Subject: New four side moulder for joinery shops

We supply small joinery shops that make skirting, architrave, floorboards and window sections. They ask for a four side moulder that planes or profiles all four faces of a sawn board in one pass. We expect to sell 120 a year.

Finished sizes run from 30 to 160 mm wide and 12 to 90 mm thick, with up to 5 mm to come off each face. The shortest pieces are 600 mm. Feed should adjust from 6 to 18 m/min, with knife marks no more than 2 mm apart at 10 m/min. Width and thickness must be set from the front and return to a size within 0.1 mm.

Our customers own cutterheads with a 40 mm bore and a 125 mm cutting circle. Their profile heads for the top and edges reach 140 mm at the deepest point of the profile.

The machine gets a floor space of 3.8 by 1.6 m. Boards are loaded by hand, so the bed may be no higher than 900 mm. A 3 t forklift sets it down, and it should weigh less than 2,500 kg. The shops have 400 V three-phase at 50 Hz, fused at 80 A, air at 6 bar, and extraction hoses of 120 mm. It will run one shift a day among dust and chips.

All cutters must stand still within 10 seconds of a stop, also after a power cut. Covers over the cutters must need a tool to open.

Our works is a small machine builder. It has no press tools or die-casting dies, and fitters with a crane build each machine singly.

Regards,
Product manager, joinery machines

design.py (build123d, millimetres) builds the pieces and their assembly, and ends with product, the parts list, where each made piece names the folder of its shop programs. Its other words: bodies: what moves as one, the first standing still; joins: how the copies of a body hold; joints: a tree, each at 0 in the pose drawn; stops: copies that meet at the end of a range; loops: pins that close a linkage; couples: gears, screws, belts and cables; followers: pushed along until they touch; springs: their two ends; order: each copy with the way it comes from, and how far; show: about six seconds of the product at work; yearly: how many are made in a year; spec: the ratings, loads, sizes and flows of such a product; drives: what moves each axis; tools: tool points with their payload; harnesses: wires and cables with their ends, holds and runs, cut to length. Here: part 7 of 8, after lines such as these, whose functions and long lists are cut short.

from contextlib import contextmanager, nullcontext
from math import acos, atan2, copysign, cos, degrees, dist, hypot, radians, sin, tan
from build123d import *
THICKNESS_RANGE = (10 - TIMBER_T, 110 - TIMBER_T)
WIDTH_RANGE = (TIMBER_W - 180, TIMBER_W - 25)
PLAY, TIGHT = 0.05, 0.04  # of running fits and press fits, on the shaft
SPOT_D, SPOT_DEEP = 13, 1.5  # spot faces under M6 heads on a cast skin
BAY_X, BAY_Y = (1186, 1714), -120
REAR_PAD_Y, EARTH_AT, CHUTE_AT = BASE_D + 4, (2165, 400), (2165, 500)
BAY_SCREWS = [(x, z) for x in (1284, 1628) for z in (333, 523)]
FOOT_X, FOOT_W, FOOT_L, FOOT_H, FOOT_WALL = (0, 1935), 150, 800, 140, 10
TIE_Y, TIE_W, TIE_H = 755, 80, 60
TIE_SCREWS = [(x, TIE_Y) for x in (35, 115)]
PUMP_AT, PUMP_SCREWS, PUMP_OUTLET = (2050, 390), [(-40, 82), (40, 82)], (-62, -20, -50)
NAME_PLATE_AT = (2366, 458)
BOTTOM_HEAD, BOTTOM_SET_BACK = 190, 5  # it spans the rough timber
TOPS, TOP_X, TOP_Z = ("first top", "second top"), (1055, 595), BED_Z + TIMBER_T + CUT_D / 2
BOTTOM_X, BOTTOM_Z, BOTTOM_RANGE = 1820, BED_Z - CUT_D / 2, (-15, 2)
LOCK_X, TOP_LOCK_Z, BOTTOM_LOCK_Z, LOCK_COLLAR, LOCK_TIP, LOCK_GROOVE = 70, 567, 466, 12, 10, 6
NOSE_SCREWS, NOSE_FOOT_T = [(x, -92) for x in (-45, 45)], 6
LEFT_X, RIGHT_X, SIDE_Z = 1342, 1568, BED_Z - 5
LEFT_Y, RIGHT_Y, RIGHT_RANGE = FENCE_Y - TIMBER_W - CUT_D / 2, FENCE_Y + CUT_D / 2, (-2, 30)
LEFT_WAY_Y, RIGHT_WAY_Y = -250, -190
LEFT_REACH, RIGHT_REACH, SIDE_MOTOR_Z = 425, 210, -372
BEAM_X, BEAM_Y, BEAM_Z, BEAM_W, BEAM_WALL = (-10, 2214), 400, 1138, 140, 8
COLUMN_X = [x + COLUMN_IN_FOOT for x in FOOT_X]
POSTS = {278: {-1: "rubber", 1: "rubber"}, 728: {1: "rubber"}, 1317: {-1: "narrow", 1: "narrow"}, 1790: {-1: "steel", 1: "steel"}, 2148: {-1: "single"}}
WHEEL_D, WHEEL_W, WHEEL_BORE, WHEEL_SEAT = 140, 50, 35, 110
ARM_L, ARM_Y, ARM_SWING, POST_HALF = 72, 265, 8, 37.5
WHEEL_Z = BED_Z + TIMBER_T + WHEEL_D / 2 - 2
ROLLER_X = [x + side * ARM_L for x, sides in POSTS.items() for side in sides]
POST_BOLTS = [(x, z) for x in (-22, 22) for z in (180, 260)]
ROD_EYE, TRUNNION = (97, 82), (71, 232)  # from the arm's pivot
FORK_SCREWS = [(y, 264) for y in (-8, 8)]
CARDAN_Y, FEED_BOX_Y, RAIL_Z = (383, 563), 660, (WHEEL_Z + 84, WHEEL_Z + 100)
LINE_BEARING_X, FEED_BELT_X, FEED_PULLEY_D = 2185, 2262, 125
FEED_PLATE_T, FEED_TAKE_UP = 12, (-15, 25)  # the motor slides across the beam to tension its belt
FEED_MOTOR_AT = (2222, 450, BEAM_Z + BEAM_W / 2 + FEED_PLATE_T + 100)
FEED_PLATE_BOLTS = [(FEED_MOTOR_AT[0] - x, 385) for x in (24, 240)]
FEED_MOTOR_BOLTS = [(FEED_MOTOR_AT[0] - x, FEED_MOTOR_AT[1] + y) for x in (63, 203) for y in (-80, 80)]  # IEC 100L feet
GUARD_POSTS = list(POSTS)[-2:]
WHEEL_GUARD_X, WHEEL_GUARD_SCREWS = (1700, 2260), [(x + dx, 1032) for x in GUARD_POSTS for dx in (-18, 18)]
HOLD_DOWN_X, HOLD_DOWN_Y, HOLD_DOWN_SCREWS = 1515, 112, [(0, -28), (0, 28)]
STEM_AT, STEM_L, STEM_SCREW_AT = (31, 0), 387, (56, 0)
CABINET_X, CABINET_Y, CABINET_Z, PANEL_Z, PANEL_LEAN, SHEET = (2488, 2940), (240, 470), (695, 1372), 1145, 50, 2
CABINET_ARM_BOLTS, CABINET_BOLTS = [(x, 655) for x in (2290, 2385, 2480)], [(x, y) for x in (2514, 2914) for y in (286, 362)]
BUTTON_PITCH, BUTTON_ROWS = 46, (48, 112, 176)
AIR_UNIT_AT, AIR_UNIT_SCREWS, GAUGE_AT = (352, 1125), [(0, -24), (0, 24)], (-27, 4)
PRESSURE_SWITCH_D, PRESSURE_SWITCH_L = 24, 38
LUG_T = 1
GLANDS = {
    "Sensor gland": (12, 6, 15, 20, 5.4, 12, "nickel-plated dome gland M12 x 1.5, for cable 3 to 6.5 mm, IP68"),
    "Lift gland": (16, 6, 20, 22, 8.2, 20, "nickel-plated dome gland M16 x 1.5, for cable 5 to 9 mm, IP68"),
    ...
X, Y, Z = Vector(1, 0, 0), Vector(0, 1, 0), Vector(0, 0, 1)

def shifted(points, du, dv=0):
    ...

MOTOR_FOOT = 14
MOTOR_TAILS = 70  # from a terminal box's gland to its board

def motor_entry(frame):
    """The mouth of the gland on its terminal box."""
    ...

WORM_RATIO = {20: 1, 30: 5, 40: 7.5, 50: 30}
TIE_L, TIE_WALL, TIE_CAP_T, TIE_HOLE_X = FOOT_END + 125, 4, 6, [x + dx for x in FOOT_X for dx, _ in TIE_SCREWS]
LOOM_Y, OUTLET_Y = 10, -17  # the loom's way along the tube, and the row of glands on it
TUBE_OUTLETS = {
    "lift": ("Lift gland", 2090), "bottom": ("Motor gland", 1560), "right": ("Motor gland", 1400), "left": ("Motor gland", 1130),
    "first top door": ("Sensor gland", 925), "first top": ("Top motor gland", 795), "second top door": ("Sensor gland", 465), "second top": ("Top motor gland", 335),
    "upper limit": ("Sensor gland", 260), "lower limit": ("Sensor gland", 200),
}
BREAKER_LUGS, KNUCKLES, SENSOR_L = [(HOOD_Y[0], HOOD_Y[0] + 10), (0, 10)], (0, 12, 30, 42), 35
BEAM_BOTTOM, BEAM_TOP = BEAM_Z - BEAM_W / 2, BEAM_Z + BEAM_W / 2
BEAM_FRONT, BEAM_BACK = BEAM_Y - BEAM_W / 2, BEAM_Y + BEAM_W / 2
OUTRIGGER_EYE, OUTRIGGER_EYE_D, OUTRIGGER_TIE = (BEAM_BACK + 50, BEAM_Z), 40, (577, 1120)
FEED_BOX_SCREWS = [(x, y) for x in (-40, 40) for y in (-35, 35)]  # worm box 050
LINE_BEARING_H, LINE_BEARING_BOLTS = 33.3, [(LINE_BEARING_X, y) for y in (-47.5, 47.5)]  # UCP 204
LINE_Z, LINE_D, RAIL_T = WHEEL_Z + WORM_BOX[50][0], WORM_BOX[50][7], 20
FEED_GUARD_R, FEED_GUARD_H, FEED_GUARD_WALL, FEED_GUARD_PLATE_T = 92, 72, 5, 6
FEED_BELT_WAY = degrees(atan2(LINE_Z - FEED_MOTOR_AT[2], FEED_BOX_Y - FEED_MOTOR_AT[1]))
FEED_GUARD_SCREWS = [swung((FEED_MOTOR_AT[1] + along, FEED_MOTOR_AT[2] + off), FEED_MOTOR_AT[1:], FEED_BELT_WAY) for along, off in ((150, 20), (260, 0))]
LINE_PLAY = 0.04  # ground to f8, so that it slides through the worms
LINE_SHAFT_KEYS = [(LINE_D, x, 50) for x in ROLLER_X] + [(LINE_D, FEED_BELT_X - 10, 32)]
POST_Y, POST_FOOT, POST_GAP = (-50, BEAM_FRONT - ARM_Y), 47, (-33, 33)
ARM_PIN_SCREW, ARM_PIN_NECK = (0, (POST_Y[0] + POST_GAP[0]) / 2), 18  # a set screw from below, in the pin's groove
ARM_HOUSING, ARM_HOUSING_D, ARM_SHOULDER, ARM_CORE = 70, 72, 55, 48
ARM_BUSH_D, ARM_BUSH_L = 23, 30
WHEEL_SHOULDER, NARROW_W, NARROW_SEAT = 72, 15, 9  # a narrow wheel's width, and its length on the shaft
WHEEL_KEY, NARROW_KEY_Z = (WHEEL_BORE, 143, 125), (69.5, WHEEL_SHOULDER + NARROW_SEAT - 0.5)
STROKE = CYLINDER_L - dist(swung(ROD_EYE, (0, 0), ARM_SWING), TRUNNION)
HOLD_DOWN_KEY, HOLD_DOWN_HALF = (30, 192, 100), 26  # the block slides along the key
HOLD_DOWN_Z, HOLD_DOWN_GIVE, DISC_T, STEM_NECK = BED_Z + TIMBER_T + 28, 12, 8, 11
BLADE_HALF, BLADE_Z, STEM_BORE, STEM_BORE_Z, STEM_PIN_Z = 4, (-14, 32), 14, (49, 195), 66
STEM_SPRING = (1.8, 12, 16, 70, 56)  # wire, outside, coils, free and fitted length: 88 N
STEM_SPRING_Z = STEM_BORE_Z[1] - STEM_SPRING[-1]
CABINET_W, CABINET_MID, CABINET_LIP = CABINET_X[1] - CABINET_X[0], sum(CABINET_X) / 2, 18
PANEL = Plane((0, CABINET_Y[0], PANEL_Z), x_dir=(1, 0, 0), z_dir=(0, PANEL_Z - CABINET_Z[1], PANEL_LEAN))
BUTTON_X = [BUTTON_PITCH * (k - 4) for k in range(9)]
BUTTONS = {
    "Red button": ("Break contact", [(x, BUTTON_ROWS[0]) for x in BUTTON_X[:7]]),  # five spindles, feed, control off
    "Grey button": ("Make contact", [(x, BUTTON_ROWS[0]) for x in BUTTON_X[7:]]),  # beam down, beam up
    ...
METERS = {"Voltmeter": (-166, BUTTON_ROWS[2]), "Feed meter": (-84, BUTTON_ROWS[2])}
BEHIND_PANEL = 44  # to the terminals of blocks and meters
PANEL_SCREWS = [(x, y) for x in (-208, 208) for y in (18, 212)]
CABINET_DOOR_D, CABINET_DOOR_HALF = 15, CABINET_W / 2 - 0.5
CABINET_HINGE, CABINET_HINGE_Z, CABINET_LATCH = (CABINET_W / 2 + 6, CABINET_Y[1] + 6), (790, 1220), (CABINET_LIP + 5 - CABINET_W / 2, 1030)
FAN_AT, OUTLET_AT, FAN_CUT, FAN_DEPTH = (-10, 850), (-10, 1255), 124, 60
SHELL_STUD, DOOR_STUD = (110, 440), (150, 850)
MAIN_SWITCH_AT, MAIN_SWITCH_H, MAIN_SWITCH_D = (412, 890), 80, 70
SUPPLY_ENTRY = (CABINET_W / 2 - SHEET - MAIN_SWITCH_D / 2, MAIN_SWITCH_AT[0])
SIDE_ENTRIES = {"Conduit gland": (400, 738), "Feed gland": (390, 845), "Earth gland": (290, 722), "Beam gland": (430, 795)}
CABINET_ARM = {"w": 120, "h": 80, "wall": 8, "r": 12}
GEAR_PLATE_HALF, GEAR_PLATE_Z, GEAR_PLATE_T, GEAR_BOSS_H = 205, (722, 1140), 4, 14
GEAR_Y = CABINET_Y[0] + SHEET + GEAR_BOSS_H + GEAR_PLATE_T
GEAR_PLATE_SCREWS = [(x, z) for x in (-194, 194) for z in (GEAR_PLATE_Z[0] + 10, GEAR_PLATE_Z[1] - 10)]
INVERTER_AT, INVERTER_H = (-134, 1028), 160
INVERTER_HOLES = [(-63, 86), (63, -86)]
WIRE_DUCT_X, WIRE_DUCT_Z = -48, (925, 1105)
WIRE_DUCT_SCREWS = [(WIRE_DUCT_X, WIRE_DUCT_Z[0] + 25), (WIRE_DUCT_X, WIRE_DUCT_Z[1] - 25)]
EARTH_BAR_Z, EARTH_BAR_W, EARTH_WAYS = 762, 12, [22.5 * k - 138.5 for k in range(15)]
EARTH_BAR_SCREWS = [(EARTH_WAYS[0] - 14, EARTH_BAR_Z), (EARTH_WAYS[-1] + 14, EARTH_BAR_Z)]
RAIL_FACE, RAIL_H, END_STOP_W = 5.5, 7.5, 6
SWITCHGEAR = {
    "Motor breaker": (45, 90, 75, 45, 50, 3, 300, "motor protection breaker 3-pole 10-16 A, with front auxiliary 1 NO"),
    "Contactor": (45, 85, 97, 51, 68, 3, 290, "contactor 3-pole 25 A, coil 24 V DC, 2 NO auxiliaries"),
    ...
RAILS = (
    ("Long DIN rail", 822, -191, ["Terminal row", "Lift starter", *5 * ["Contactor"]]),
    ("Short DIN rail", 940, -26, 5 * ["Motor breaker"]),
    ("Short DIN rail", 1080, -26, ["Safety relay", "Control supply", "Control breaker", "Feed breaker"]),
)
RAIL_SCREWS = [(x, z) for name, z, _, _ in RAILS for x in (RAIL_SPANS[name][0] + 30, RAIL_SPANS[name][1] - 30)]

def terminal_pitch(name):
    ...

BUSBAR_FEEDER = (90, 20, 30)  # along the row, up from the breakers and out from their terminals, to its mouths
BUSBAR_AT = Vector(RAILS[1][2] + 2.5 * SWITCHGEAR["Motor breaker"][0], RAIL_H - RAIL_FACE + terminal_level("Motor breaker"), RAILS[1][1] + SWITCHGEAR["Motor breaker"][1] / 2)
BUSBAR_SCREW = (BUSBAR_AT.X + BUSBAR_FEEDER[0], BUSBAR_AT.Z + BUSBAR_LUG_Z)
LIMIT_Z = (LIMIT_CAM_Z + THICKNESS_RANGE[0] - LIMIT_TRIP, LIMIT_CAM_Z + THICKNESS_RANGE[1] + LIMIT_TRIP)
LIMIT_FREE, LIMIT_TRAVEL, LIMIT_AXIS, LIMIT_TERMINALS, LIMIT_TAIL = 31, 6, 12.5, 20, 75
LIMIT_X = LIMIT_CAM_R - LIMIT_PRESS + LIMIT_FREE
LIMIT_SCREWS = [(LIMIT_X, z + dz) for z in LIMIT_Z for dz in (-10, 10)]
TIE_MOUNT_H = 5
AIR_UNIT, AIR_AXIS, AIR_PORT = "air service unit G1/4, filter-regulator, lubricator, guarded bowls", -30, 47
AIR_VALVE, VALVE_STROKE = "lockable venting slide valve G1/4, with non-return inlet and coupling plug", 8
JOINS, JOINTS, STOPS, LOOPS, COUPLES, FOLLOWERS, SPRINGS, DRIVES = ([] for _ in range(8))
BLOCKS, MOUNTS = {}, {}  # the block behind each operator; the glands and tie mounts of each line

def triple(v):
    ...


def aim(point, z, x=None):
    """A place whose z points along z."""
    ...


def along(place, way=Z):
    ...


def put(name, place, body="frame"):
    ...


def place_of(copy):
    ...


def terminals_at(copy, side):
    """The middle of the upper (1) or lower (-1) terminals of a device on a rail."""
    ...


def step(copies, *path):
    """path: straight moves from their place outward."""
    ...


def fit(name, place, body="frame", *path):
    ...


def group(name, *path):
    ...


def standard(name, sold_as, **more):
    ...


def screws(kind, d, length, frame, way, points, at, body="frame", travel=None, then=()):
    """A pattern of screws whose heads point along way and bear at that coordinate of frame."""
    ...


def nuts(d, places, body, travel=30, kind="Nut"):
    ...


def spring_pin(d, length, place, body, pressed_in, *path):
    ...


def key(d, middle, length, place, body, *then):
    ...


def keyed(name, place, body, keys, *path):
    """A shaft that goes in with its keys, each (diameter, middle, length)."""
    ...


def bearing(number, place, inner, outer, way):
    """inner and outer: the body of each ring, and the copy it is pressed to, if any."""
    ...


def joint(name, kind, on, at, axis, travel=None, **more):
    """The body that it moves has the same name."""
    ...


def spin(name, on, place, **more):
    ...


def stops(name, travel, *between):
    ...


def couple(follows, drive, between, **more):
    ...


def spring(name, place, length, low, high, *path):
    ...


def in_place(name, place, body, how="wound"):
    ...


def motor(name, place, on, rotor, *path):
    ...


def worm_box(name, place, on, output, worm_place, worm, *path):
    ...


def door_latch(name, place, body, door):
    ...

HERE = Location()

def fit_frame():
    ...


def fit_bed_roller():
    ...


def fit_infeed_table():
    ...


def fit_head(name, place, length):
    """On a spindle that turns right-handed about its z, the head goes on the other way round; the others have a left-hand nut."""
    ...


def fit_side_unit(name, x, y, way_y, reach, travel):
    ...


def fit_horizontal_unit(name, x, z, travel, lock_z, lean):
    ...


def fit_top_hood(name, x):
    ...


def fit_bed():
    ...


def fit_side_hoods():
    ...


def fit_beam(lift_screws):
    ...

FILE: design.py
def at_rest(moving):
    return {name: 0 for name in ("feed", *[f"arm {n + 1}" for n in range(len(ROLLER_X))]) if name != moving}


def fit_arm(n, pivot, side, kind):
    """The arm with its bearings and shaft."""
    axle = aim((pivot.position.X + side * ARM_L, ARM_Y, WHEEL_Z), -Y)
    arm, roller = f"arm {n}", spin(f"roller {n}", f"arm {n}", axle)
    joint(arm, "hinge", "beam", pivot.position, -Y * side, (0, ARM_SWING), after=at_rest(arm))
    with group(arm, X * side * 60):
        casting = fit("Roller arm", pivot * Rot(0, 0, 90 - 90 * side), arm)
        bush = standard(f"Dry bush 20x{ARM_BUSH_L}", f"PTFE-lined wrapped bush ISO 3547, 20 x {ARM_BUSH_D} x {ARM_BUSH_L}", material="steel", finish="zinc steel", grams=23)
        JOINS.append([fit(bush, pivot * aim((0, side * (POST_GAP[1] - ARM_BUSH_L) / 2, 0), Y * side), arm, Y * side * 80), casting, "press"])
        rings = [bearing(6006, axle * Pos(0, 0, z), (roller, None), (arm, None), way * 20)[0] for z, way in ((ARM_SHOULDER, -Y), (-68, Y))]
        if kind == "narrow":
            with group(f"narrow roller shaft {n}", -Y * 180):
                shaft = fit("Short roller shaft", axle, roller)
                fit("Narrow wheel key", axle, roller, along(axle, X) * 10)
        else:
            shaft = keyed("Long roller shaft", axle, roller, [WHEEL_KEY], -Y * 180)
        JOINS.extend([ring, shaft, "press"] for ring in rings)
        if kind == "narrow":
            fit("Narrow wheel", axle * Pos(0, 0, WHEEL_SHOULDER), roller, -Y * 20)
            fit("Sunk wheel washer", axle * Pos(0, 0, WHEEL_SHOULDER + NARROW_SEAT), roller, -Y * 10)
            screws("Sunk screw", 8, 25, axle, Z, [(0, 0)], WHEEL_SHOULDER + NARROW_W, roller)
            return
        fit("Inner wheel spacer", axle * Pos(0, 0, WHEEL_SHOULDER), roller, -Y * 190)
        for k in range(2):
            seat = axle * Pos(0, 0, WHEEL_SEAT + k * (WHEEL_W + 2.5))
            if kind != "rubber":
                fit("Wheel spacer" if k and kind == "single" else "Toothed wheel", seat, roller, -Y * 150)
            else:
                with group(f"wheel {n}.{k + 1}", -Y * 150):
                    hub = fit("Wheel hub", seat, roller)
                    JOINS.append([in_place("Tyre", seat, roller, "poured"), hub, "overmould"])
        fit("Wheel washer", axle * Pos(0, 0, WHEEL_SEAT + 105), roller, -Y * 40)
        nuts(20, [axle * Pos(0, 0, WHEEL_SEAT + 111)], roller, 35)


def fit_cylinder(n, frame):
    """frame: on the arm's pivot, with x toward the wheel."""
    up = Vector(TRUNNION[0] - ROD_EYE[0], 0, TRUNNION[1] - ROD_EYE[1]).normalized()
    place, eye = frame * aim((TRUNNION[0], 0, TRUNNION[1]), up, (up.Z, 0, -up.X)), (frame * Pos(ROD_EYE[0], 0, ROD_EYE[1])).position
    barrel, piston = f"cylinder {n}", f"piston {n}"
    joint(barrel, "hinge", "beam", place.position, Y)
    joint(piston, "slide", barrel, place.position, along(place), (0, STROKE))
    LOOPS.append({"between": [piston, f"arm {n}"], "at": triple(eye), "axis": [0, 1, 0]})
    fit("Cylinder fork", frame, "beam", along(frame, X) * 30)
    screws("Cap screw", 6, 16, frame, X, FORK_SCREWS, POST_HALF + 5, "beam")
    with group(barrel, along(place, X) * 80):
        case, _, bar = step([put("Cylinder body", place, barrel), put("Cylinder tube", place * Pos(0, 0, -92), barrel), put("Cylinder rod", place, piston)])
        nut = nuts(10, [place * Pos(0, 0, 10)], piston, 125, "Lock nut")[0]
        fit("Roller knob", place * Pos(0, 0, 116), piston, along(place) * 20)  # lifts the roller by hand when the air is off
        fit("Air elbow", place * aim((26, 0, 0), X, Z), barrel, along(place, X) * 10)
    for s in (-1, 1):
        screws("Cap screw", 6, 8, place, Y * s, [(0, 0)], s * 26, barrel, 16)
    spring_pin(10, 24, aim(eye - Y * 12, Y), f"arm {n}", f"Roller arm-{n}")
    stops(f"arm {n}", [0], nut, case)
    stops(f"arm {n}", [ARM_SWING], bar, case)
    DRIVES.append({"joint": f"arm {n}", "by": [case, bar], "rated": 77, "peak": 77, "speed": 60, "brake": False})  # 707 N at 6 bar on 110 mm


def fit_cardan(n, x):
    """From the worm box to the roller, with the box itself."""
    near, far, box = (Vector(x, y, WHEEL_Z) for y in (*CARDAN_Y, FEED_BOX_Y))
    output, roller = "feed" if n == len(ROLLER_X) else f"output {n}", f"roller {n}"
    joint(output, "hinge", "beam", box, Y, **({"after": at_rest(output)} if output == "feed" else {}))
    chain = [output]
    for part, kind, at, axis in (("rear cross", "hinge", far, X), ("cardan sleeve", "hinge", far, Z), ("cardan spline", "slide", far, Y), ("front cross", "hinge", near, Z)):
        chain.append(joint(f"{part} {n}", kind, chain[-1], at, axis, (-10, 10) if kind == "slide" else None))
    LOOPS.extend({"between": [chain[-1], roller], "at": triple(near + X * side * 14), "axis": [1, 0, 0]} for side in (-1, 1))  # both trunnions
    parts = (("yoke", aim(far, Y, X)), ("cross", aim(far, Y, X)), ("sleeve", aim(far, -Y, Z)), ("spline", aim(near, Y, Z)), ("cross", aim(near, Y, X)), ("yoke", aim(near, -Y, X)))
    cardan = step([put(f"Cardan {part}", place, body) for (part, place), body in zip(parts, chain + [roller])], Y * 40)
    spring_pin(6, 36, aim(near - Y * 35 + Z * 18, -Z), roller, cardan[-1], Z * 58, Y * 420)
    _, wheel, worm = worm_box("Feed box", aim(box, -Y, -Z), "beam", output, aim((x, FEED_BOX_Y, LINE_Z), X, Z), "line shaft", Y * 120)
    screws("Cap screw", 8, 30, Pos(x, FEED_BOX_Y, 0), Z, FEED_BOX_SCREWS, RAIL_Z[1], "beam")  # drawn up once the line shaft has aligned the box
    spring_pin(6, 36, aim(far + Y * 35 + Z * 18, -Z), output, cardan[0])
    if output == "feed":
        couple("line shaft", output, [worm, wheel], ratio=WORM_RATIO[50], unit=True)
    else:
        couple(output, "line shaft", [wheel, worm], ratio=1 / WORM_RATIO[50], unit=True)


def fit_feed():
    for x, sides in POSTS.items():
        pivot = Pos(x, ARM_Y, WHEEL_Z)
        numbers = {side: ROLLER_X.index(x + side * ARM_L) + 1 for side in sides}
        with group(f"post at {x}", -Y * 45, Z * 500):
            fit("Guard post" if x in GUARD_POSTS else "Post", pivot, "beam")
            for side in (-1, 1):
                if side in sides:
                    fit_arm(numbers[side], pivot, side, sides[side])
                else:
                    fit("Arm spacer", pivot * aim((0, 0, 0), Y * side), "beam", X * side * 60)
            fit("Arm pin", pivot * aim((0, 0, 0), Y), "beam", Y * 150)
            screws("Set screw", 6, 12, pivot, -Z, [ARM_PIN_SCREW], -ARM_PIN_NECK / 2 - 12, "beam", 20)
            for side in sides:
                fit_cylinder(numbers[side], pivot * Rot(0, 0, 90 - 90 * side))
        screws("Cap screw", 12, 160, pivot, Y, POST_BOLTS, BEAM_BACK - ARM_Y, "beam")
    for n, x in enumerate(ROLLER_X, 1):
        fit_cardan(n, x)

    line = aim((0, FEED_BOX_Y, LINE_Z), X, Z)
    shaft, block_at = spin("line shaft", "beam", line), line * Pos(0, 0, LINE_BEARING_X)
    keyed("Line shaft", line, shaft, LINE_SHAFT_KEYS[:-1], X * 2100)
    step([put("Line bearing housing", block_at, "beam"), put("Line bearing ring", block_at, shaft)], X * 120)
    screws("Hex bolt", 10, 30, Pos(0, FEED_BOX_Y, 0), -Z, LINE_BEARING_BOLTS, LINE_Z + 20, "beam")
    key(*LINE_SHAFT_KEYS[-1], line, shaft)
    screws("Set screw", 5, 5, block_at, Y, [(0, 16.5)], (LINE_D - LINE_PLAY) / 2 + 5, shaft)
    fit("Feed motor plate", Pos(0, 0, BEAM_TOP), "beam", Z * 20)
    screws("Hex bolt", 8, 20, HERE, Z, FEED_PLATE_BOLTS, BEAM_TOP + FEED_PLATE_T, "beam")
    drive = aim(FEED_MOTOR_AT, X, -Z)
    rotor = spin("feed rotor", "beam", drive)
    DRIVES.append({"joint": "feed", "by": motor("Feed motor", drive, "beam", rotor, Z * 6, -X * 80), "rated": 430, "peak": 650, "speed": 328, "brake": False})  # the motor's torque at all eight rollers together; one box bears 80
    for k, path in enumerate(([-Y * 80], [Y * 20, Y * 80 - X * 80])):
        screws("Hex bolt", 10, 25, HERE, Z, FEED_MOTOR_BOLTS[k::2], BEAM_TOP + FEED_PLATE_T + MOTOR_FOOT, "beam", 25.5, path)
    wheels = []
    for name, d, place, body in (("Feed motor pulley", 28, drive * Pos(0, 0, FEED_BELT_X - FEED_MOTOR_AT[0]), rotor), ("Line pulley", LINE_D - LINE_PLAY, line * Pos(0, 0, FEED_BELT_X), shaft)):
        wheels.append(fit(name, place, body, X * 60))
        screws("Set screw", 8, 10, place, Y, [(0, -20)], d / 2 + 10, body, 20)
    run = aim((FEED_BELT_X, *FEED_MOTOR_AT[1:]), X, (0, cos(radians(FEED_BELT_WAY)), sin(radians(FEED_BELT_WAY))))
    couple(rotor, shaft, wheels, belt=in_place("Feed belt", run, "beam"))
    fit("Feed guard", Pos(BEAM_X[1] + FEED_GUARD_PLATE_T, 0, 0), "beam", X * 80)
    screws("Cap screw", 6, 80, HERE, X, FEED_GUARD_SCREWS, BEAM_X[1] + FEED_GUARD_PLATE_T + FEED_GUARD_H - SPOT_DEEP, "beam")

    with group("wheel guard", Z * 10, -Y * 240):
        guard = fit("Wheel guard", HERE, "beam")
        JOINS.extend([fit("Wheel guard lip", Pos(x, 0, 0), "beam", way * 20), guard, "weld"] for x, way in ((WHEEL_GUARD_X[0], -X), (WHEEL_GUARD_X[1] - SHEET, X)))
        JOINS.extend([fit("Wheel guard rib", Pos(x, 0, 0), "beam", -Z * 50), guard, "weld"] for x in GUARD_POSTS)
    screws("Button screw", 6, 12, HERE, -Y, WHEEL_GUARD_SCREWS, ARM_Y - 50 - SHEET, "beam", 180, [-Z * 168, -Y * 150])


def fit_hold_down():
    root, clamp = aim((HOLD_DOWN_X, BEAM_FRONT, BEAM_Z), -Y, Z), Pos(HOLD_DOWN_X, HOLD_DOWN_Y, BEAM_Z)
    stem = Pos(HOLD_DOWN_X + STEM_AT[0], HOLD_DOWN_Y, HOLD_DOWN_Z)
    axle = stem * aim((0, 23, 0), -Y)
    keyed("Hold-down bar", root, "beam", [HOLD_DOWN_KEY], -Y * 30)
    screws("Cap screw", 8, 20, Pos(root.position), -Y, HOLD_DOWN_SCREWS, -12, "beam")
    body = joint("hold-down plunger", "slide", "beam", stem.position, Z, (0, HOLD_DOWN_GIVE))
    with group("hold-down", -Y * 80):
        bar = fit("Hold-down stem", stem, "beam")
        fit("Hold-down screw", clamp * Pos(*STEM_SCREW_AT), "beam", X * 30)
        fit("Hold-down block", clamp, "beam", -Z * 250)
        screws("Set screw", 8, 10, clamp, -Y, [STEM_AT], PLAY / 2 - 21, "beam")
        spring("Hold-down spring", stem * Pos(0, 0, STEM_SPRING_Z), STEM_SPRING[-1], body, "beam", -Z * 160)
        plunger = fit("Hold-down plunger", stem, body, -Z * 100)
        stops(body, (0, HOLD_DOWN_GIVE), spring_pin(4, 20, stem * aim((0, -10, STEM_PIN_Z), Y), body, plunger), bar)
        fit("Side roller", axle, spin("hold-down roller", body, axle), Y * 20)
        JOINS.append([fit("Roller stud", axle, body, Y * 35), plunger, "press"])
    screws("Set screw", 8, 10, clamp, -X, [(0, 0)], PLAY / 2 - 25, "beam")


def fit_gland(name, place, wall=0, *then):
    """With a lock nut behind a wall of that thickness, or in a tapped hole."""
    gland = fit(name, place, "frame", along(place) * 12)
    if wall:
        fit(f"Gland nut M{GLANDS[name][0]}", place * aim((0, 0, -wall), -Z), "frame", along(place) * -12, *then)
    return gland


def fit_tie_mount(on, point, out, way, body="frame", *then):
    JOINS.append([fit("Tie mount", aim(point, out, way), body, out * 25, *then), on, "glue"])
    return JOINS[-1][0]


def fit_gear_plate(gear):
    fit("Gear plate", gear)
    rails = step([put(name, gear * Pos(0, 0, z)) for name, z, _, _ in RAILS], Y * 20)
    screws("Button screw", 4, 6, gear, Y, RAIL_SCREWS, 1)
    for rail, (_, z, x, row) in zip(rails, RAILS):
        ends = [x - END_STOP_W / 2]
        for name in row:
            fit(name, gear * aim((x + SWITCHGEAR[name][0] / 2, RAIL_H - RAIL_FACE, z), Y), "frame", X * 420)
            x += SWITCHGEAR[name][0]
        ends.append(x + END_STOP_W / 2)
        for end, way in zip(ends, (-X, X)):
            JOINS.append([fit("Rail end stop", gear * aim((end, RAIL_H - RAIL_FACE, z), Y), "frame", way * 80), rail, "clamp"])
    fit("Busbar", gear * Pos(BUSBAR_AT), "frame", Z * 10, Y * 120)
    screws("Cap screw", 4, 8, gear, Y, [BUSBAR_SCREW], 4, travel=90)
    fit("Wire duct", gear * Pos(WIRE_DUCT_X, 0, 0), "frame", Y * 130)
    screws("Button screw", 4, 6, gear, Y, WIRE_DUCT_SCREWS, 2, travel=90)
    fit("Inverter", gear * Pos(INVERTER_AT[0], 0, INVERTER_AT[1]), "frame", Y * 170)
    screws("Cap screw", 4, 8, gear, Y, shifted(INVERTER_HOLES, *INVERTER_AT), 4)
    fit("Earth bar", gear * Pos(0, 0, EARTH_BAR_Z), "frame", Y * 20)
    screws("Cap screw", 4, 16, gear, Y, EARTH_BAR_SCREWS, EARTH_BAR_W)


def fit_panel(face):
    fit("Panel", face, "frame", along(face) * 20)
    step([put(standard("Panel screw", "TAPPING 4.2x9.5", finish="zinc steel"), face * Pos(*p, 1)) for p in PANEL_SCREWS], along(face) * 12)
    for name, (contacts, row) in BUTTONS.items():
        heads = step([put(name, face * Pos(*p, 1)) for p in row], along(face) * 25)
        BLOCKS.update(zip(heads, step([put(contacts, face * aim((*p, -SHEET), -Z)) for p in row], along(face) * -25)))
    for name, p in METERS.items():
        fit(name, face * Pos(*p, 1), "frame", along(face) * 60)
        fit(f"{name} stirrup", face * Pos(*p, 1), "frame", along(face) * -60)


def fit_cabinet():
    middle, (left, right), floor, inward = Pos(CABINET_MID, 0, 0), CABINET_X, CABINET_Z[0], Y * 220
    gear, hinges = middle * Pos(0, GEAR_Y, 0), [middle * Pos(*CABINET_HINGE, z) for z in CABINET_HINGE_Z]
    air, switch, stud = Pos(left, *AIR_UNIT_AT), aim((right, *MAIN_SWITCH_AT), X), middle * Pos(*SHELL_STUD, floor + SHEET)
    fit("Cabinet arm", HERE, "frame", Y * 30)
    screws("Cap screw", 10, 25, HERE, Y, CABINET_ARM_BOLTS, REAR_PAD_Y + CABINET_ARM["wall"], travel=140)
    with group("cabinet", Y * 260):
        shell = fit("Cabinet shell", middle)
        welded = step([put("Gear plate boss", gear * aim((x, -GEAR_PLATE_T, z), -Y)) for x, z in GEAR_PLATE_SCREWS], Y * 30) + [fit("Earth stud", stud, "frame", Z * 20)]
        sides = [fit(f"Cabinet {which} side", Pos(x, 0, 0), "frame", way * 30) for which, x, way in (("left", left, -X), ("right", right, X))]
        JOINS.extend([piece, shell, "weld"] for piece in sides + welded)
        pins = step([put("Hinge pin half", place) for place in hinges], X * 20)
        JOINS.extend([pin, sides[1], "weld"] for pin in pins)
        clinched = step([put(standard("Clinch nut M5", "CLINCH M5"), air * aim((SHEET, *p), X)) for p in AIR_UNIT_SCREWS], X * 25, inward)
        JOINS.extend([nut, sides[0], "press"] for nut in clinched)
        fit_panel(middle * PANEL.location)
        with group("gear plate", Y * 260):
            fit_gear_plate(gear)
        screws("Button screw", 6, 12, gear, Y, GEAR_PLATE_SCREWS, 0)
        knob = spin("main switch", "frame", switch, travel=(0, 90), holds_by=["Main switch knob-1", "Main switch plate-1"])  # its detent and stops are inside the switch
        step([put("Main switch plate", switch), put("Main switch knob", switch, knob)], X * 25)
        fit("Main switch", switch, "frame", -X * 25, Y * 120)
        fit_gland("Supply gland", middle * aim((*SUPPLY_ENTRY, floor), -Z), SHEET, Vector(-20, 0, 15), inward)
        for name, at in SIDE_ENTRIES.items():
            fit_gland(name, aim((left, *at), -X), SHEET, Vector(15, 0, 10), inward)
        nuts(6, [stud * Pos(0, 0, 0.8 + LUG_T)], "frame", 15)
        MOUNTS["fan"] = [fit_tie_mount(sides[1], (right - SHEET, 435, 1200), -X, Z, "frame", inward)]
    screws("Button screw", 8, 12, HERE, Z, CABINET_BOLTS, floor + SHEET, travel=32, then=[inward])

    door, latch, outside = "cabinet door", "cabinet latch", CABINET_Y[1] + CABINET_DOOR_D
    door_stud = middle * aim((DOOR_STUD[0], outside - SHEET, DOOR_STUD[1]), -Y)
    with group(door, Z * 30, Y * 30):
        leaf = fit("Cabinet door", middle * Pos(0, CABINET_Y[1], 0), door)
        eyes = step([put("Hinge eye half", place, door) for place in hinges], X * 20)
        JOINS.extend([piece, leaf, "weld"] for piece in eyes + [fit("Earth stud", door_stud, door, -Y * 20)])
        JOINS.append([fit("Door seal", middle * Pos(0, outside - SHEET, 0), door, -Y * 20), leaf, "glue"])
        MOUNTS["fan"].append(fit_tie_mount(leaf, (right - 55, outside - SHEET, 1020), -Y, Z, door))
        nuts(6, [door_stud * Pos(0, 0, 0.8 + LUG_T)], door, 15)
    for name, (x, z) in (("Filter fan", FAN_AT), ("Outlet filter", OUTLET_AT)):
        JOINS.append([fit(name, middle * aim((x, outside, z), Y, -X), door, Y * 70), leaf, "snap"])
    door_latch("Cabinet latch", middle * aim((CABINET_LATCH[0], outside, CABINET_LATCH[1]), Y), latch, door)
    joint(door, "hinge", "frame", hinges[0].position, -Z, (0, 90), after={latch: 90}, holds_by="hand", lifts_off=True)
    stops(door, [90], leaf, pins[0])

    inlet = air * aim((AIR_AXIS, -AIR_PORT, 0), -Y)
    with group("air unit", -X * 50):
        step([put("Air unit", air), *[put("Air unit bowl", air * Pos(AIR_AXIS, y, 0)) for y in (-27, 27)]])
        fit("Pressure switch", air * aim((AIR_AXIS + 20, *GAUGE_AT), X), "frame", X * 15)
        valve = step([put("Air valve body", inlet), put("Air valve sleeve", inlet, "air valve")], -Y * 15)
    stops(joint("air valve", "slide", "frame", inlet.position, -Y, (0, VALVE_STROKE), holds_by=valve), (0, VALVE_STROKE), *valve)  # its seals grip the sleeve
    screws("Button screw", 5, 10, air, -X, AIR_UNIT_SCREWS, -4, travel=85, then=[Z * 300])
    fit("Supply elbow", air * aim((AIR_AXIS, AIR_PORT, 0), Y, -Z), "frame", Y * 10)


def fit_limit_switches():
    column = Pos(COLUMN_X[0], BEAM_Y, 0)
    for name, z in zip(("lower limit", "upper limit"), LIMIT_Z):
        place = column * aim((LIMIT_X, -LIMIT_AXIS, z), Y, -Z)
        joint(name, "slide", "frame", place.position + Y * LIMIT_AXIS, X, (0, LIMIT_TRAVEL))
        plunger = step([put("Limit switch body", place), put("Limit switch plunger", place, name)], Y * 60)[1]
        FOLLOWERS.append({"joint": name, "between": [plunger, "Limit cam-1"], "toward": -1})
    screws("Cap screw", 4, 35, column, Y, LIMIT_SCREWS, 30 - LIMIT_AXIS)


def fit_services():
    """What carries the cables and tubes outside the cabinet."""
    with group("rear tube", Y * 100):
        JOINS.append([fit("Rear tube", Pos(0, TIE_Y, FOOT_H)), fit("Rear tube cap", Pos(TIE_L, TIE_Y, FOOT_H), "frame", X * 20), "weld"])
    screws("Cap screw", 10, 20, HERE, Z, [p for x in FOOT_X for p in shifted(TIE_SCREWS, x)], FOOT_H + TIE_WALL, travel=70)
    for load, (name, x) in TUBE_OUTLETS.items():
        MOUNTS[load] = [fit_gland(name, Pos(x, TIE_Y + OUTLET_Y, FOOT_H + TIE_H))]
    fit_gland("Conduit gland", aim((TIE_L + TIE_CAP_T, TIE_Y + LOOM_Y, FOOT_H + TIE_H / 2), X))
    screws("Hex bolt", 8, 16, HERE, Y, [EARTH_AT], REAR_PAD_Y + LUG_T)


def fit_covers():
    fit("Bay cover", Pos(0, BAY_Y, 0), "frame", -Y * 20)
    screws("Cap screw", 6, 12, HERE, -Y, BAY_SCREWS, BAY_Y - SHEET)
    nose, plate, pump = Pos(BOTTOM_X, 0, BOTTOM_Z), Pos(NAME_PLATE_AT[0], 0, NAME_PLATE_AT[1]), Pos(PUMP_AT[0], 0, PUMP_AT[1])
    fit("Nose cover", nose, "frame", -Y * 50)
    screws("Cap screw", 6, 16, nose, -Y, NOSE_SCREWS, SPOT_DEEP - NOSE_FOOT_T)
    JOINS.append([fit("Name plate", plate, "frame", -Y * 10), "Base-1", "glue"])
    step([put("Oil pump", pump), put("Oil pump lever", pump)], -Y * 30)
    screws("Cap screw", 6, 16, pump, -Y, PUMP_SCREWS, -5)


def fit_machine():
    lift_screws = fit_frame()
    fit_bed_roller()
    fit_side_unit("left", LEFT_X, LEFT_Y, LEFT_WAY_Y, LEFT_REACH, WIDTH_RANGE)
    fit_side_unit("right", RIGHT_X, RIGHT_Y, RIGHT_WAY_Y, RIGHT_REACH, RIGHT_RANGE)
    fit_head("bottom", fit_horizontal_unit("bottom", BOTTOM_X, BOTTOM_Z, BOTTOM_RANGE, BOTTOM_LOCK_Z, 0), BOTTOM_HEAD)
    fit_infeed_table()
    fit_bed()
    for name, x, lean in zip(TOPS, TOP_X, (24, 0)):
        fit_horizontal_unit(name, x, TOP_Z, THICKNESS_RANGE, TOP_LOCK_Z, lean)
    fit_side_hoods()
    fit_beam(lift_screws)
    fit_feed()
    for name, x in zip(TOPS, TOP_X):
        fit_top_hood(name, x)
    fit_hold_down()
    fit_limit_switches()
    fit_covers()
    fit_services()
    fit_cabinet()


fit_machine()


HARNESSES = []
PHASES, CORES, EARTH = ("L1", "L2", "L3"), ("brown", "black", "grey"), "green-yellow"
# Each spindle's motor, its amps and the mm2 of its cable, in the order of the starters
SPINDLE_MOTORS = {
    "second top": ("Top motor case-2", 14, 4), "first top": ("Top motor case-1", 14, 4),
    "left": ("Side motor case-1", 10.5, 2.5), "right": ("Side motor case-2", 10.5, 2.5), "bottom": ("Bottom motor case-1", 10.5, 2.5),
}
# From the rear tube to each unit, with a loop for its travel
FREE_LENGTH = {"lift": 395, "bottom": 235, "right": 235, "left": 330, "first top": 410, "second top": 410, "upper limit": 490, "lower limit": 440}
ON_THE_BENCH = "Earth bar-1"  # the last piece to go on the gear plate
SUPPLY_AMPS, INVERTER_AMPS, FEED_AMPS, LIFT_AMPS = 68, 7.5, 6.4, 1.1


class Harness:
    """Ends and holds are named as they are added; a run goes through such names, free lengths and points."""

    def __init__(self, name, after):
        self.ends, self.holds, self.runs, self.wires, self.cables = {}, {}, [], [], []
        HARNESSES.append({"name": name, "after": after, **vars(self)})

    def end(self, name, on, by, at, out, row=X, **more):
        self.ends[name] = {"on": on, "by": by, "at": triple(at), "out": triple(out), "row": triple(row), **more}
        return name

    def loose_end(self, name, by, at, way, **more):
        self.ends[name] = {"by": by, "at": triple(at), "along" if by == "strip" else "out": triple(way), **more}
        return name

    def device(self, name, copy, side):
        return self.end(name, copy, "ferrule", terminals_at(copy, side), Z * side, pitch=terminal_pitch(copy.rpartition("-")[0]))

    def operator(self, name, copy, below=0):
        return self.end(name, BLOCKS.get(copy, copy), "ferrule", point_on(copy, 0, -below, -1 - BEHIND_PANEL), -along(place_of(copy)), pitch=7)

    def enter(self, name, copy, mouth, out, row, deep, pitch):
        """Through a unit's own gland to its screw terminals; gives the gland."""
        self.end(name, copy, "screw", mouth - out * deep, out, row, pitch=pitch)
        self.run(self.fork(f"{name} entry", mouth - out * 8, out, by=copy), deep - 10, name)
        return f"{name} entry"

    def motor(self, name, copy, frame):
        place, entry = place_of(copy), motor_entry(frame)
        return self.enter(name, copy, (place * Pos(entry)).position, along(place, X * copysign(1, entry.X)), along(place), MOTOR_TAILS, 7)

    def earth(self, name, way):
        return self.end(name, "Earth bar-1", "ferrule", on_plate(EARTH_WAYS[way], EARTH_BAR_W / 2, EARTH_BAR_Z - EARTH_BAR_W / 2), -Z)

    def fork(self, name, at, way, **held):
        self.holds[name] = {**held, "at": triple(at), "along": triple(way)}
        return name

    def gland(self, copy):
        return self.fork(copy.lower(), point_on(copy, 0, 0, GLANDS[copy.rpartition("-")[0]][3] / 2), along(place_of(copy)), by=copy)

    def mount(self, copy, d):
        return self.fork(copy.lower(), point_on(copy, 0, 0, TIE_MOUNT_H + d / 2), along(place_of(copy), X), tie=copy)

    def run(self, *via, **more):
        self.runs.append({"via": [item if isinstance(item, (str, int)) else triple(item) for item in via], **more})

    def straight(self, a, b, **more):
        self.run(a, round(dist(self.holds[a]["at"], self.holds[b]["at"])), b, **more)
        return b

    def wire(self, net, *pins, size="0.5 mm2 blue", amps=0.25):
        """From pin to pin in turn."""
        self.wires.extend([net, a, b, size, amps] for a, b in zip(pins, pins[1:]))

    def phases(self, circuit, a, b, mm2, amps):
        for k, phase in enumerate(PHASES, 1):
            self.wire(f"{circuit} {phase}", f"{a}.{k}", f"{b}.{k}", size=f"{mm2} mm2 black 600 V", amps=amps)

    def cable(self, kind, a, b, cores=(), **more):
        self.cables.append({"kind": kind, "from": a, "to": b, **({"cores": [[net, str(p), str(q), colour, amps] for net, p, q, colour, amps in cores]} if cores else {}), **more})

    def power_cable(self, circuit, kind, a, b, amps):
        self.cable(kind, a, b, [(f"{circuit} {phase}", k, k, colour, amps) for k, (phase, colour) in enumerate(zip(PHASES, CORES), 1)] + [("PE", 4, 4, EARTH, 0)])


def point_on(copy, *point):
    return triple((place_of(copy) * Pos(*point)).position)


def on_plate(x, y, z):
    return Vector(CABINET_MID + x, GEAR_Y + y, z)


def behind_panel(x, up, deep):
    return PANEL.from_local_coords((CABINET_MID + x, up, -deep))


def wire_power():
    """From the works' supply through the main switch to starters and inverter."""
    loom, entry = Harness("Supply", "@cabinet"), place_of("Supply gland-1").position
    poles = Vector(entry.X, *MAIN_SWITCH_AT)
    loom.run(loom.loose_end("works", "open", entry - Z * 150, Z), 131, loom.gland("Supply gland-1"), 64, loom.loose_end("jacket", "strip", entry + Z * 45, Z))
    loom.run("jacket", 109, loom.end("Q0", "Main switch-1", "ferrule", poles - Z * MAIN_SWITCH_H / 2, -Z, Y, pitch=20))
    loom.run("jacket", 260, on_plate(172, 135, 790), on_plate(EARTH_WAYS[13], 100, 760), on_plate(EARTH_WAYS[13], 50, 712), loom.earth("PE", 13))
    loom.power_cable("supply", "4x25 cable", "works", "jacket", SUPPLY_AMPS)
    loom.phases("supply", "jacket", "Q0", 25, SUPPLY_AMPS)
    loom.wire("PE", "jacket.4", "PE.1", size=f"25 mm2 {EARTH}", amps=0)

    loom, (x, z, y), comb = Harness("Busbar feed", "@cabinet"), BUSBAR_FEEDER, place_of("Busbar-1").position
    loom.run(loom.end("Q0", "Main switch-1", "ferrule", poles + Z * MAIN_SWITCH_H / 2, Z, Y, pitch=20), 125, loom.end("W1", "Busbar-1", "ferrule", comb + (x, y, z), Y, pitch=14))
    loom.phases("bus", "Q0", "W1", 25, SUPPLY_AMPS)

    for k, (name, (_, amps, _)) in enumerate(SPINDLE_MOTORS.items(), 1):
        loom = Harness(f"Starter link {k}", ON_THE_BENCH)
        loom.run(loom.device(f"Q{k}", f"Motor breaker-{k}", -1), 23, loom.device(f"K{k}", f"Contactor-{k}", 1))
        loom.phases(f"{name} line", f"Q{k}", f"K{k}", 2.5, amps)

    loom = Harness("Breaker feed", ON_THE_BENCH)
    loom.run(loom.end("W1", "Busbar-1", "ferrule", comb + (x - 22, 0, z), -X, Y, pitch=8), 45, loom.device("F1", "Feed breaker-1", -1))
    loom.run("F1", 65, loom.device("F2", "Control breaker-1", -1))
    loom.phases("bus", "W1", "F1", 2.5, INVERTER_AMPS + LIFT_AMPS)
    for k, phase in enumerate(PHASES[:2], 1):
        loom.wire(f"bus {phase}", f"F1.{k}", f"F2.{k}", size="2.5 mm2 black 600 V", amps=0.4)

    loom = Harness("Feed and lift supply", ON_THE_BENCH)
    loom.run(loom.device("F1", "Feed breaker-1", 1), 150, on_plate(70, 14, 1150), loom.fork("top", on_plate(-10, 18, 1150), X))
    loom.run("top", 155, loom.end("U1", "Inverter-1", "ferrule", on_plate(INVERTER_AT[0], 60, INVERTER_AT[1] + INVERTER_H / 2), Z, pitch=10))
    loom.run("top", 308, *[on_plate(WIRE_DUCT_X, 20, z) for z in WIRE_DUCT_Z[::-1]], loom.device("K6", "Lift starter-1", 1), **{"in": "Wire duct-1"})
    loom.phases("feed line", "F1", "U1", 2.5, INVERTER_AMPS)
    loom.phases("feed line", "F1", "K6", 2.5, LIFT_AMPS)


def wire_earths():
    """Base, cabinet, door and inverter are bonded to the earth bar."""
    loom = Harness("Base earth", "@cabinet")
    lug = loom.end("base", "Base-1", "ring M8", (EARTH_AT[0], REAR_PAD_Y, EARTH_AT[1]), X, Y)
    loom.run(loom.earth("PE", 0), 125, loom.gland("Earth gland-1"), 595, (2290, 290, 705), (2245, 285, 660), (2250, 275, 450), lug)
    loom.wire("PE", "PE.1", "base.1", size=f"16 mm2 {EARTH}", amps=0)

    loom = Harness("Cabinet earth", "@cabinet door")
    shell = loom.end("shell", "Earth stud-1", "ring M6", place_of("Earth stud-1").position + Z * 0.8, -X, Z)
    door = loom.end("door", "Earth stud-2", "ring M6", place_of("Earth stud-2").position - Y * 0.8, -Z, -Y)
    loom.run(loom.earth("PE", 7), 260, on_plate(EARTH_WAYS[7], 60, 705), on_plate(35, 160, 705), shell)
    loom.run(shell, 405, on_plate(70, 185, 735), on_plate(120, 200, 770), door)
    loom.wire("PE", "PE.1", "shell.1", "door.1", size=f"6 mm2 {EARTH} flex", amps=0)

    loom = Harness("Inverter earth", ON_THE_BENCH)
    lug = loom.end("U1", "Inverter-1", "ferrule", on_plate(INVERTER_AT[0] - 30, 60, INVERTER_AT[1] - INVERTER_H / 2), -Z)
    loom.run(loom.earth("PE", 1), 275, on_plate(EARTH_WAYS[1], 35, 732), on_plate(-125, 62, 800), lug)
    loom.wire("PE", "PE.1", "U1.1", size=f"10 mm2 {EARTH}", amps=0)


def lay_control(loom):
    """Names: SA start and SB stop buttons by column, K contactors, Q their breakers, KS safety relay, G1 supply, U1 inverter, X1 terminals."""
    duct = {"in": "Wire duct-1"}
    top, middle, low = (loom.fork(name, on_plate(WIRE_DUCT_X, 58, z), Z) for name, z in (("top", 1115), ("middle", 990), ("low", 920)))
    loom.run(top, 125, middle, 70, low, **duct)
    under = loom.fork("under relay", on_plate(-22, 58, 1010), X)
    loom.run(middle, 36, under, 30, loom.device("KSb", "Safety relay-1", -1))
    loom.run(under, 75, loom.device("G1b", "Control supply-1", -1))
    loom.run(top, 85, on_plate(-28, 58, 1150), loom.device("KSt", "Safety relay-1", 1))
    loom.run(top, 195, on_plate(-75, 88, 1135), on_plate(-150, 92, 1130), loom.end("air", "Pressure switch-1", "ferrule", point_on("Pressure switch-1", 0, 0, PRESSURE_SWITCH_L), X, Y, pitch=8))

    coil, auxiliary = (Vector(0, RAIL_FACE + SWITCHGEAR[name][2] - 12, side * SWITCHGEAR[name][3] / 2) for name, side in (("Contactor", 1), ("Motor breaker", -1)))
    fork = low
    for k in range(1, 6):
        at = place_of(f"Contactor-{k}").position + coil
        if k < 5:
            loom.run(fork, 65 if k == 1 else 47, fork := loom.fork(f"starter {k}", at + (-20, 4, 32), X))
        loom.run(fork, 37 if k < 5 else 85, loom.end(f"K{k}", f"Contactor-{k}", "ferrule", at, Z, pitch=6))
        loom.run(fork, 60 if k < 5 else 95, loom.end(f"Q{k}", f"Motor breaker-{k}", "ferrule", place_of(f"Motor breaker-{k}").position + auxiliary, -Z, pitch=6))
    beside = loom.fork("lift", on_plate(-68, 72, 892), X)
    loom.run(low, 85, loom.end("K6", "Lift starter-1", "ferrule", place_of("Lift starter-1").position + coil, Z, pitch=6))
    loom.run(low, 41, beside, 70, loom.end("U1", "Inverter-1", "ferrule", on_plate(INVERTER_AT[0] + 30, 80, INVERTER_AT[1] - INVERTER_H / 2), -Z, pitch=3.5))
    loom.run(beside, 130, on_plate(-130, 55, 890), loom.device("X1", "Terminal row-1", 1))

    between, deep, up = (BUTTON_ROWS[0] + BUTTON_ROWS[1]) / 2, BEHIND_PANEL + 36, PANEL.y_dir
    lower, upper = loom.fork("lower rows", behind_panel(-69, 50, deep + 22), up), loom.fork("upper row", behind_panel(-50, 125, deep + 15), up)
    loom.run(top, 75, lower, 85, upper, cover="spiral")
    starts = [f"Green button-{k}" for k in range(1, 9)] + ["Speed knob-1"]
    halts = [f"Red button-{k}" for k in range(1, 8)] + ["Grey button-1", "Grey button-2"]
    for columns, way in (((2, 1, 0), -1), (range(3, 9), 1)):
        fork = lower
        for far, k in enumerate(columns):
            if far:
                loom.run(fork, 65 if far == 1 else BUTTON_PITCH + 2, fork := loom.fork(f"column {k + 1}", behind_panel(BUTTON_X[k] - way * BUTTON_PITCH / 2, between, deep), X))
            loom.run(fork, 55 if far else 95, loom.operator(f"SA{k + 1}", starts[k]))
            loom.run(fork, 55 if far else 65, loom.operator(f"SB{k + 1}", halts[k]))
    fan = loom.end("fan", "Filter fan-1", "ferrule", place_of("Filter fan-1").position + (45, 15 - FAN_DEPTH, 59.5), Z, pitch=5)
    loom.run(fork, 170, on_plate(205, 130, 1250), loom.mount(MOUNTS["fan"][0], 4), 225, loom.mount(MOUNTS["fan"][1], 4), 200, fan, cover="sleeve")
    loom.run(upper, 70, loom.operator("P2", "Feed meter-1", 26))
    fork = upper
    for name, copy in (("H1", "White lamp-1"), ("back", "Yellow button-1"), ("reset", "Green button-9")):
        loom.run(fork, 55 if fork == upper else 60, fork := loom.fork(f"at {name}", behind_panel(place_of(copy).position.X - CABINET_MID - 25, BUTTON_ROWS[2] - 12, deep), X), 45, loom.operator(name, copy))
    loom.run(fork, 110, loom.operator("S0", "Emergency stop-2"))


def wire_control():
    """Contactor pins: coil, 0 V, the holding contact, the feed's interlock. The safety relay's first contact feeds all coils, its second frees the inverter.

    Low air drops every spindle's contactor and a tripped breaker its own; either stops the feed.
    """
    loom = Harness("Control", "@cabinet door")
    lay_control(loom)
    loom.wire("+24V", "G1b.1", "KSb.6", "X1.1", amps=1.6)
    loom.wire("+24V", "G1b.1", "SB7.1", "fan.1", amps=0.5)
    loom.wire("0V", "G1b.2", "KSb.1", "X1.2", "K6.3", *[f"K{k}.2" for k in range(1, 6)], size="0.5 mm2 white", amps=1.7)
    loom.wire("0V", "G1b.2", "H1.2", "fan.2", size="0.5 mm2 white")
    loom.wire("control on", "SB7.2", "SA7.1", "KSt.1")
    loom.wire("start", "SA7.2", "KSt.6")
    for k in (1, 3):  # each channel runs through both emergency stops
        loom.wire(f"stop loop {k}", f"KSt.{k + 1}", f"S0.{k}", amps=0.05)
        loom.wire(f"stop link {k}", f"S0.{k + 1}", f"X1.{11 + k}", amps=0.05)
        loom.wire(f"stop loop {k + 1}", f"X1.{12 + k}", f"KSt.{k + 2}", amps=0.05)
    for k in range(1, 5):
        loom.wire(f"door {k}", f"X1.{k + 2}", f"KSb.{k + 1}", amps=0.05)
    loom.wire("safe 24V", "air.1", "KSt.7", "SB8.1", "SB9.1", "H1.1", amps=1.5)
    loom.wire("air on", "air.2", *[f"SB{k}.1" for k in range(1, 6)], amps=1.25)
    for k in range(1, 6):
        loom.wire(f"hold {k}", f"SB{k}.2", f"SA{k}.1", f"K{k}.3")
        loom.wire(f"started {k}", f"SA{k}.2", f"K{k}.4", f"Q{k}.1")
        loom.wire(f"coil {k}", f"Q{k}.2", f"K{k}.1")
        loom.wire(f"running {k}", f"K{k}.6", f"K{k + 1}.5" if k < 5 else "SB6.1", amps=0.02)
    for k, way in enumerate(("down", "up")):
        loom.wire(f"beam {way}", f"SB{8 + k}.2", f"X1.{7 + 2 * k}")
        loom.wire(f"coil {way}", f"X1.{11 - k}", f"K6.{k + 1}")
    inverter = {
        "inverter 24V": ("K1.5", "U1.1", "KSb.7", "SA8.1", "back.1", "reset.1"), "torque on": ("KSb.8", "U1.2"), "feed stop": ("SB6.2", "SA6.1", "U1.3"), "feed start": ("SA6.2", "U1.4"),
        "jog": ("SA8.2", "U1.5"), "jog back": ("back.2", "U1.6"), "inverter reset": ("reset.2", "U1.7"),
        "+10V": ("U1.8", "SA9.1"), "set speed": ("SA9.2", "U1.9"), "analogue 0V": ("SA9.3", "U1.10", "P2.2"), "speed": ("U1.11", "P2.1"),
    }
    for net, pins in inverter.items():
        loom.wire(net, *pins, size="0.5 mm2 violet", amps=0.02)

    loom = Harness("Control supply", "@cabinet")
    loom.run(loom.device("F2", "Control breaker-1", 1), 63, loom.device("G1", "Control supply-1", 1))
    loom.run("G1", 375, on_plate(10, 125, 1165), on_plate(-130, 140, 1215), loom.operator("P1", "Voltmeter-1", 26), cover="sleeve")
    for k, phase in enumerate(PHASES[:2], 1):
        loom.wire(f"control {phase}", f"F2.{k}", f"G1.{k}", f"P1.{k}", size="1.5 mm2 black 600 V", amps=0.4)


def wire_door_sensor(loom, k, name):
    """The sensor's own lead is plugged to the loom at the side of its slide; gives the loom's way there."""
    door, slide, sensor = f"{name} door", f"{name} slide", f"Door sensor-{k + 1}"
    lead, (low, high), tail = Harness(f"Door sensor {k + 1}", "@cabinet"), MOUNTS[slide], place_of(sensor).position + Y * (SENSOR_L + 6)
    pair = place_of(high).position + (-9, 0, -70)
    lead.loose_end("plug", "M8 4", pair, Z, body=slide, mates=f"Machine.{door}", fitted_in_place=True)
    loom.loose_end(door, "M8 4", pair, -Z, body=slide, mates=f"Door sensor {k + 1}.plug", fitted_in_place=True)
    lead.run("plug", 40, lead.mount(high, 5.2), 480, tail + (-40, 320, -80), tail + (0, 200, 0), lead.end("sensor", sensor, "lead", tail, Y))
    cores = [("+24V", 1, 1, "brown", 0.1), ("0V", 2, 3, "blue", 0.1), (f"door {2 * k + 1}", 3 + 2 * k, 2, "white", 0.05), (f"door {2 * k + 2}", 4 + 2 * k, 4, "black", 0.05)]
    loom.cable("4x0.25 screened cable", "X1", door, cores, d=5.2)
    lead.cable("4x0.25 screened cable", "plug", "sensor", [(net, pin, pin, *rest) for net, _, pin, *rest in cores], d=5.2)
    return [490, loom.mount(low, 5.2), 156, door]


def wire_machine():
    """From the starters through the conduit and the rear tube to motors, door sensors and limit switches."""
    loom, (y, z) = Harness("Machine", "@cabinet"), SIDE_ENTRIES["Conduit gland"]
    inlet, outlet = loom.gland("Conduit gland-2"), loom.gland("Conduit gland-1")
    fork = loom.fork("signals", (CABINET_X[0] + 25, y, z), X)
    loom.run(inlet, 47, fork, 160, on_plate(-155, 75, 745), loom.device("X1", "Terminal row-1", -1))
    loom.run("X1", 165, on_plate(-140, 48, 715), on_plate(EARTH_WAYS[2] - 4, 20, 712), loom.earth("control earth", 2))
    loom.wire("0V", "X1.2", "control earth.1", size="1.5 mm2 white", amps=0)  # an earth fault then trips the supply, and starts nothing
    starters = {"lift": ("Lift starter-1", 3), **{name: (f"Contactor-{k}", 4 + 2 * k) for k, name in enumerate(SPINDLE_MOTORS, 1)}}
    for name, (case, amps, mm2) in {"lift": ("Lift motor case-1", LIFT_AMPS, 1.5), **SPINDLE_MOTORS}.items():
        starter, way = starters[name]
        jacket = loom.loose_end(f"{name} jacket", "strip", on_plate(EARTH_WAYS[way], 72, z - 3), -Y)
        if name != "bottom":
            fork = loom.straight(fork, loom.fork(f"{name} fork", (CABINET_MID + EARTH_WAYS[way] - 70, y, z), X))
        loom.run(fork, 150 if name == "bottom" else 107, jacket)
        loom.run(jacket, 55, loom.device(f"{name} starter", starter, -1))
        loom.run(jacket, 82, loom.earth(f"{name} earth", way))
        loom.motor(name, case, {"Lift": 71, "Side": 112}.get(case[:4], 132))
        loom.power_cable(name, f"4x{mm2} flex cable", jacket, name, amps)
        loom.phases(name, f"{name} starter", jacket, mm2, amps)
        loom.wire("PE", f"{name} earth.1", f"{jacket}.4", size=f"{mm2} mm2 {EARTH}", amps=0)

    ways = {name: [length, f"{name} entry"] for name, length in FREE_LENGTH.items()}
    for k, name in enumerate(TOPS):
        ways[f"{name} door"] = wire_door_sensor(loom, k, name)
    for k, (name, before, after) in enumerate((("lower limit", "beam down", "over limit"), ("upper limit", "beam up", "coil up"))):
        loom.enter(name, f"Limit switch body-{k + 1}", Vector(COLUMN_X[0] + LIMIT_X + LIMIT_TAIL, BEAM_Y, LIMIT_Z[k]), X, Z, LIMIT_TAIL - LIMIT_TERMINALS, 10)
        loom.cable("2x0.5 cable", "X1", name, [(before, 7 + 2 * k, 1, "brown", 0.25), (after, 8 + 2 * k, 2, "blue", 0.25)], d=5.2)
    fork = outlet
    for name, (_, x) in TUBE_OUTLETS.items():
        if name != "lower limit":
            fork = loom.straight(fork, loom.fork(f"{name} branch", (x + 85, TIE_Y + LOOM_Y + 4, FOOT_H + TIE_H / 2 - 4), X), cover="ties")
        loom.run(fork, 186 if name == "lower limit" else 126, loom.gland(MOUNTS[name][0]), *ways[name])
    loom.run(inlet, 895, (2345, 590, 450), outlet, cover="conduit 40")

    loom, (y, z) = Harness("Feed motor", "@cabinet"), SIDE_ENTRIES["Feed gland"]
    drive = loom.end("U1", "Inverter-1", "ferrule", on_plate(INVERTER_AT[0], y - GEAR_Y, INVERTER_AT[1] - INVERTER_H / 2), -Z, pitch=10)
    tie = loom.fork("beam", (max(POSTS) + 6 + 4.3, *OUTRIGGER_TIE), Z, tie=f"Outrigger-{len(POSTS)}")
    loom.run(drive, 165, loom.gland("Feed gland-1"), 650, (2280, 480, 780), tie, 138, loom.motor("feed", "Feed motor case-1", 100))
    loom.power_cable("feed", "4x1.5 screened flex cable", drive, "feed", FEED_AMPS)
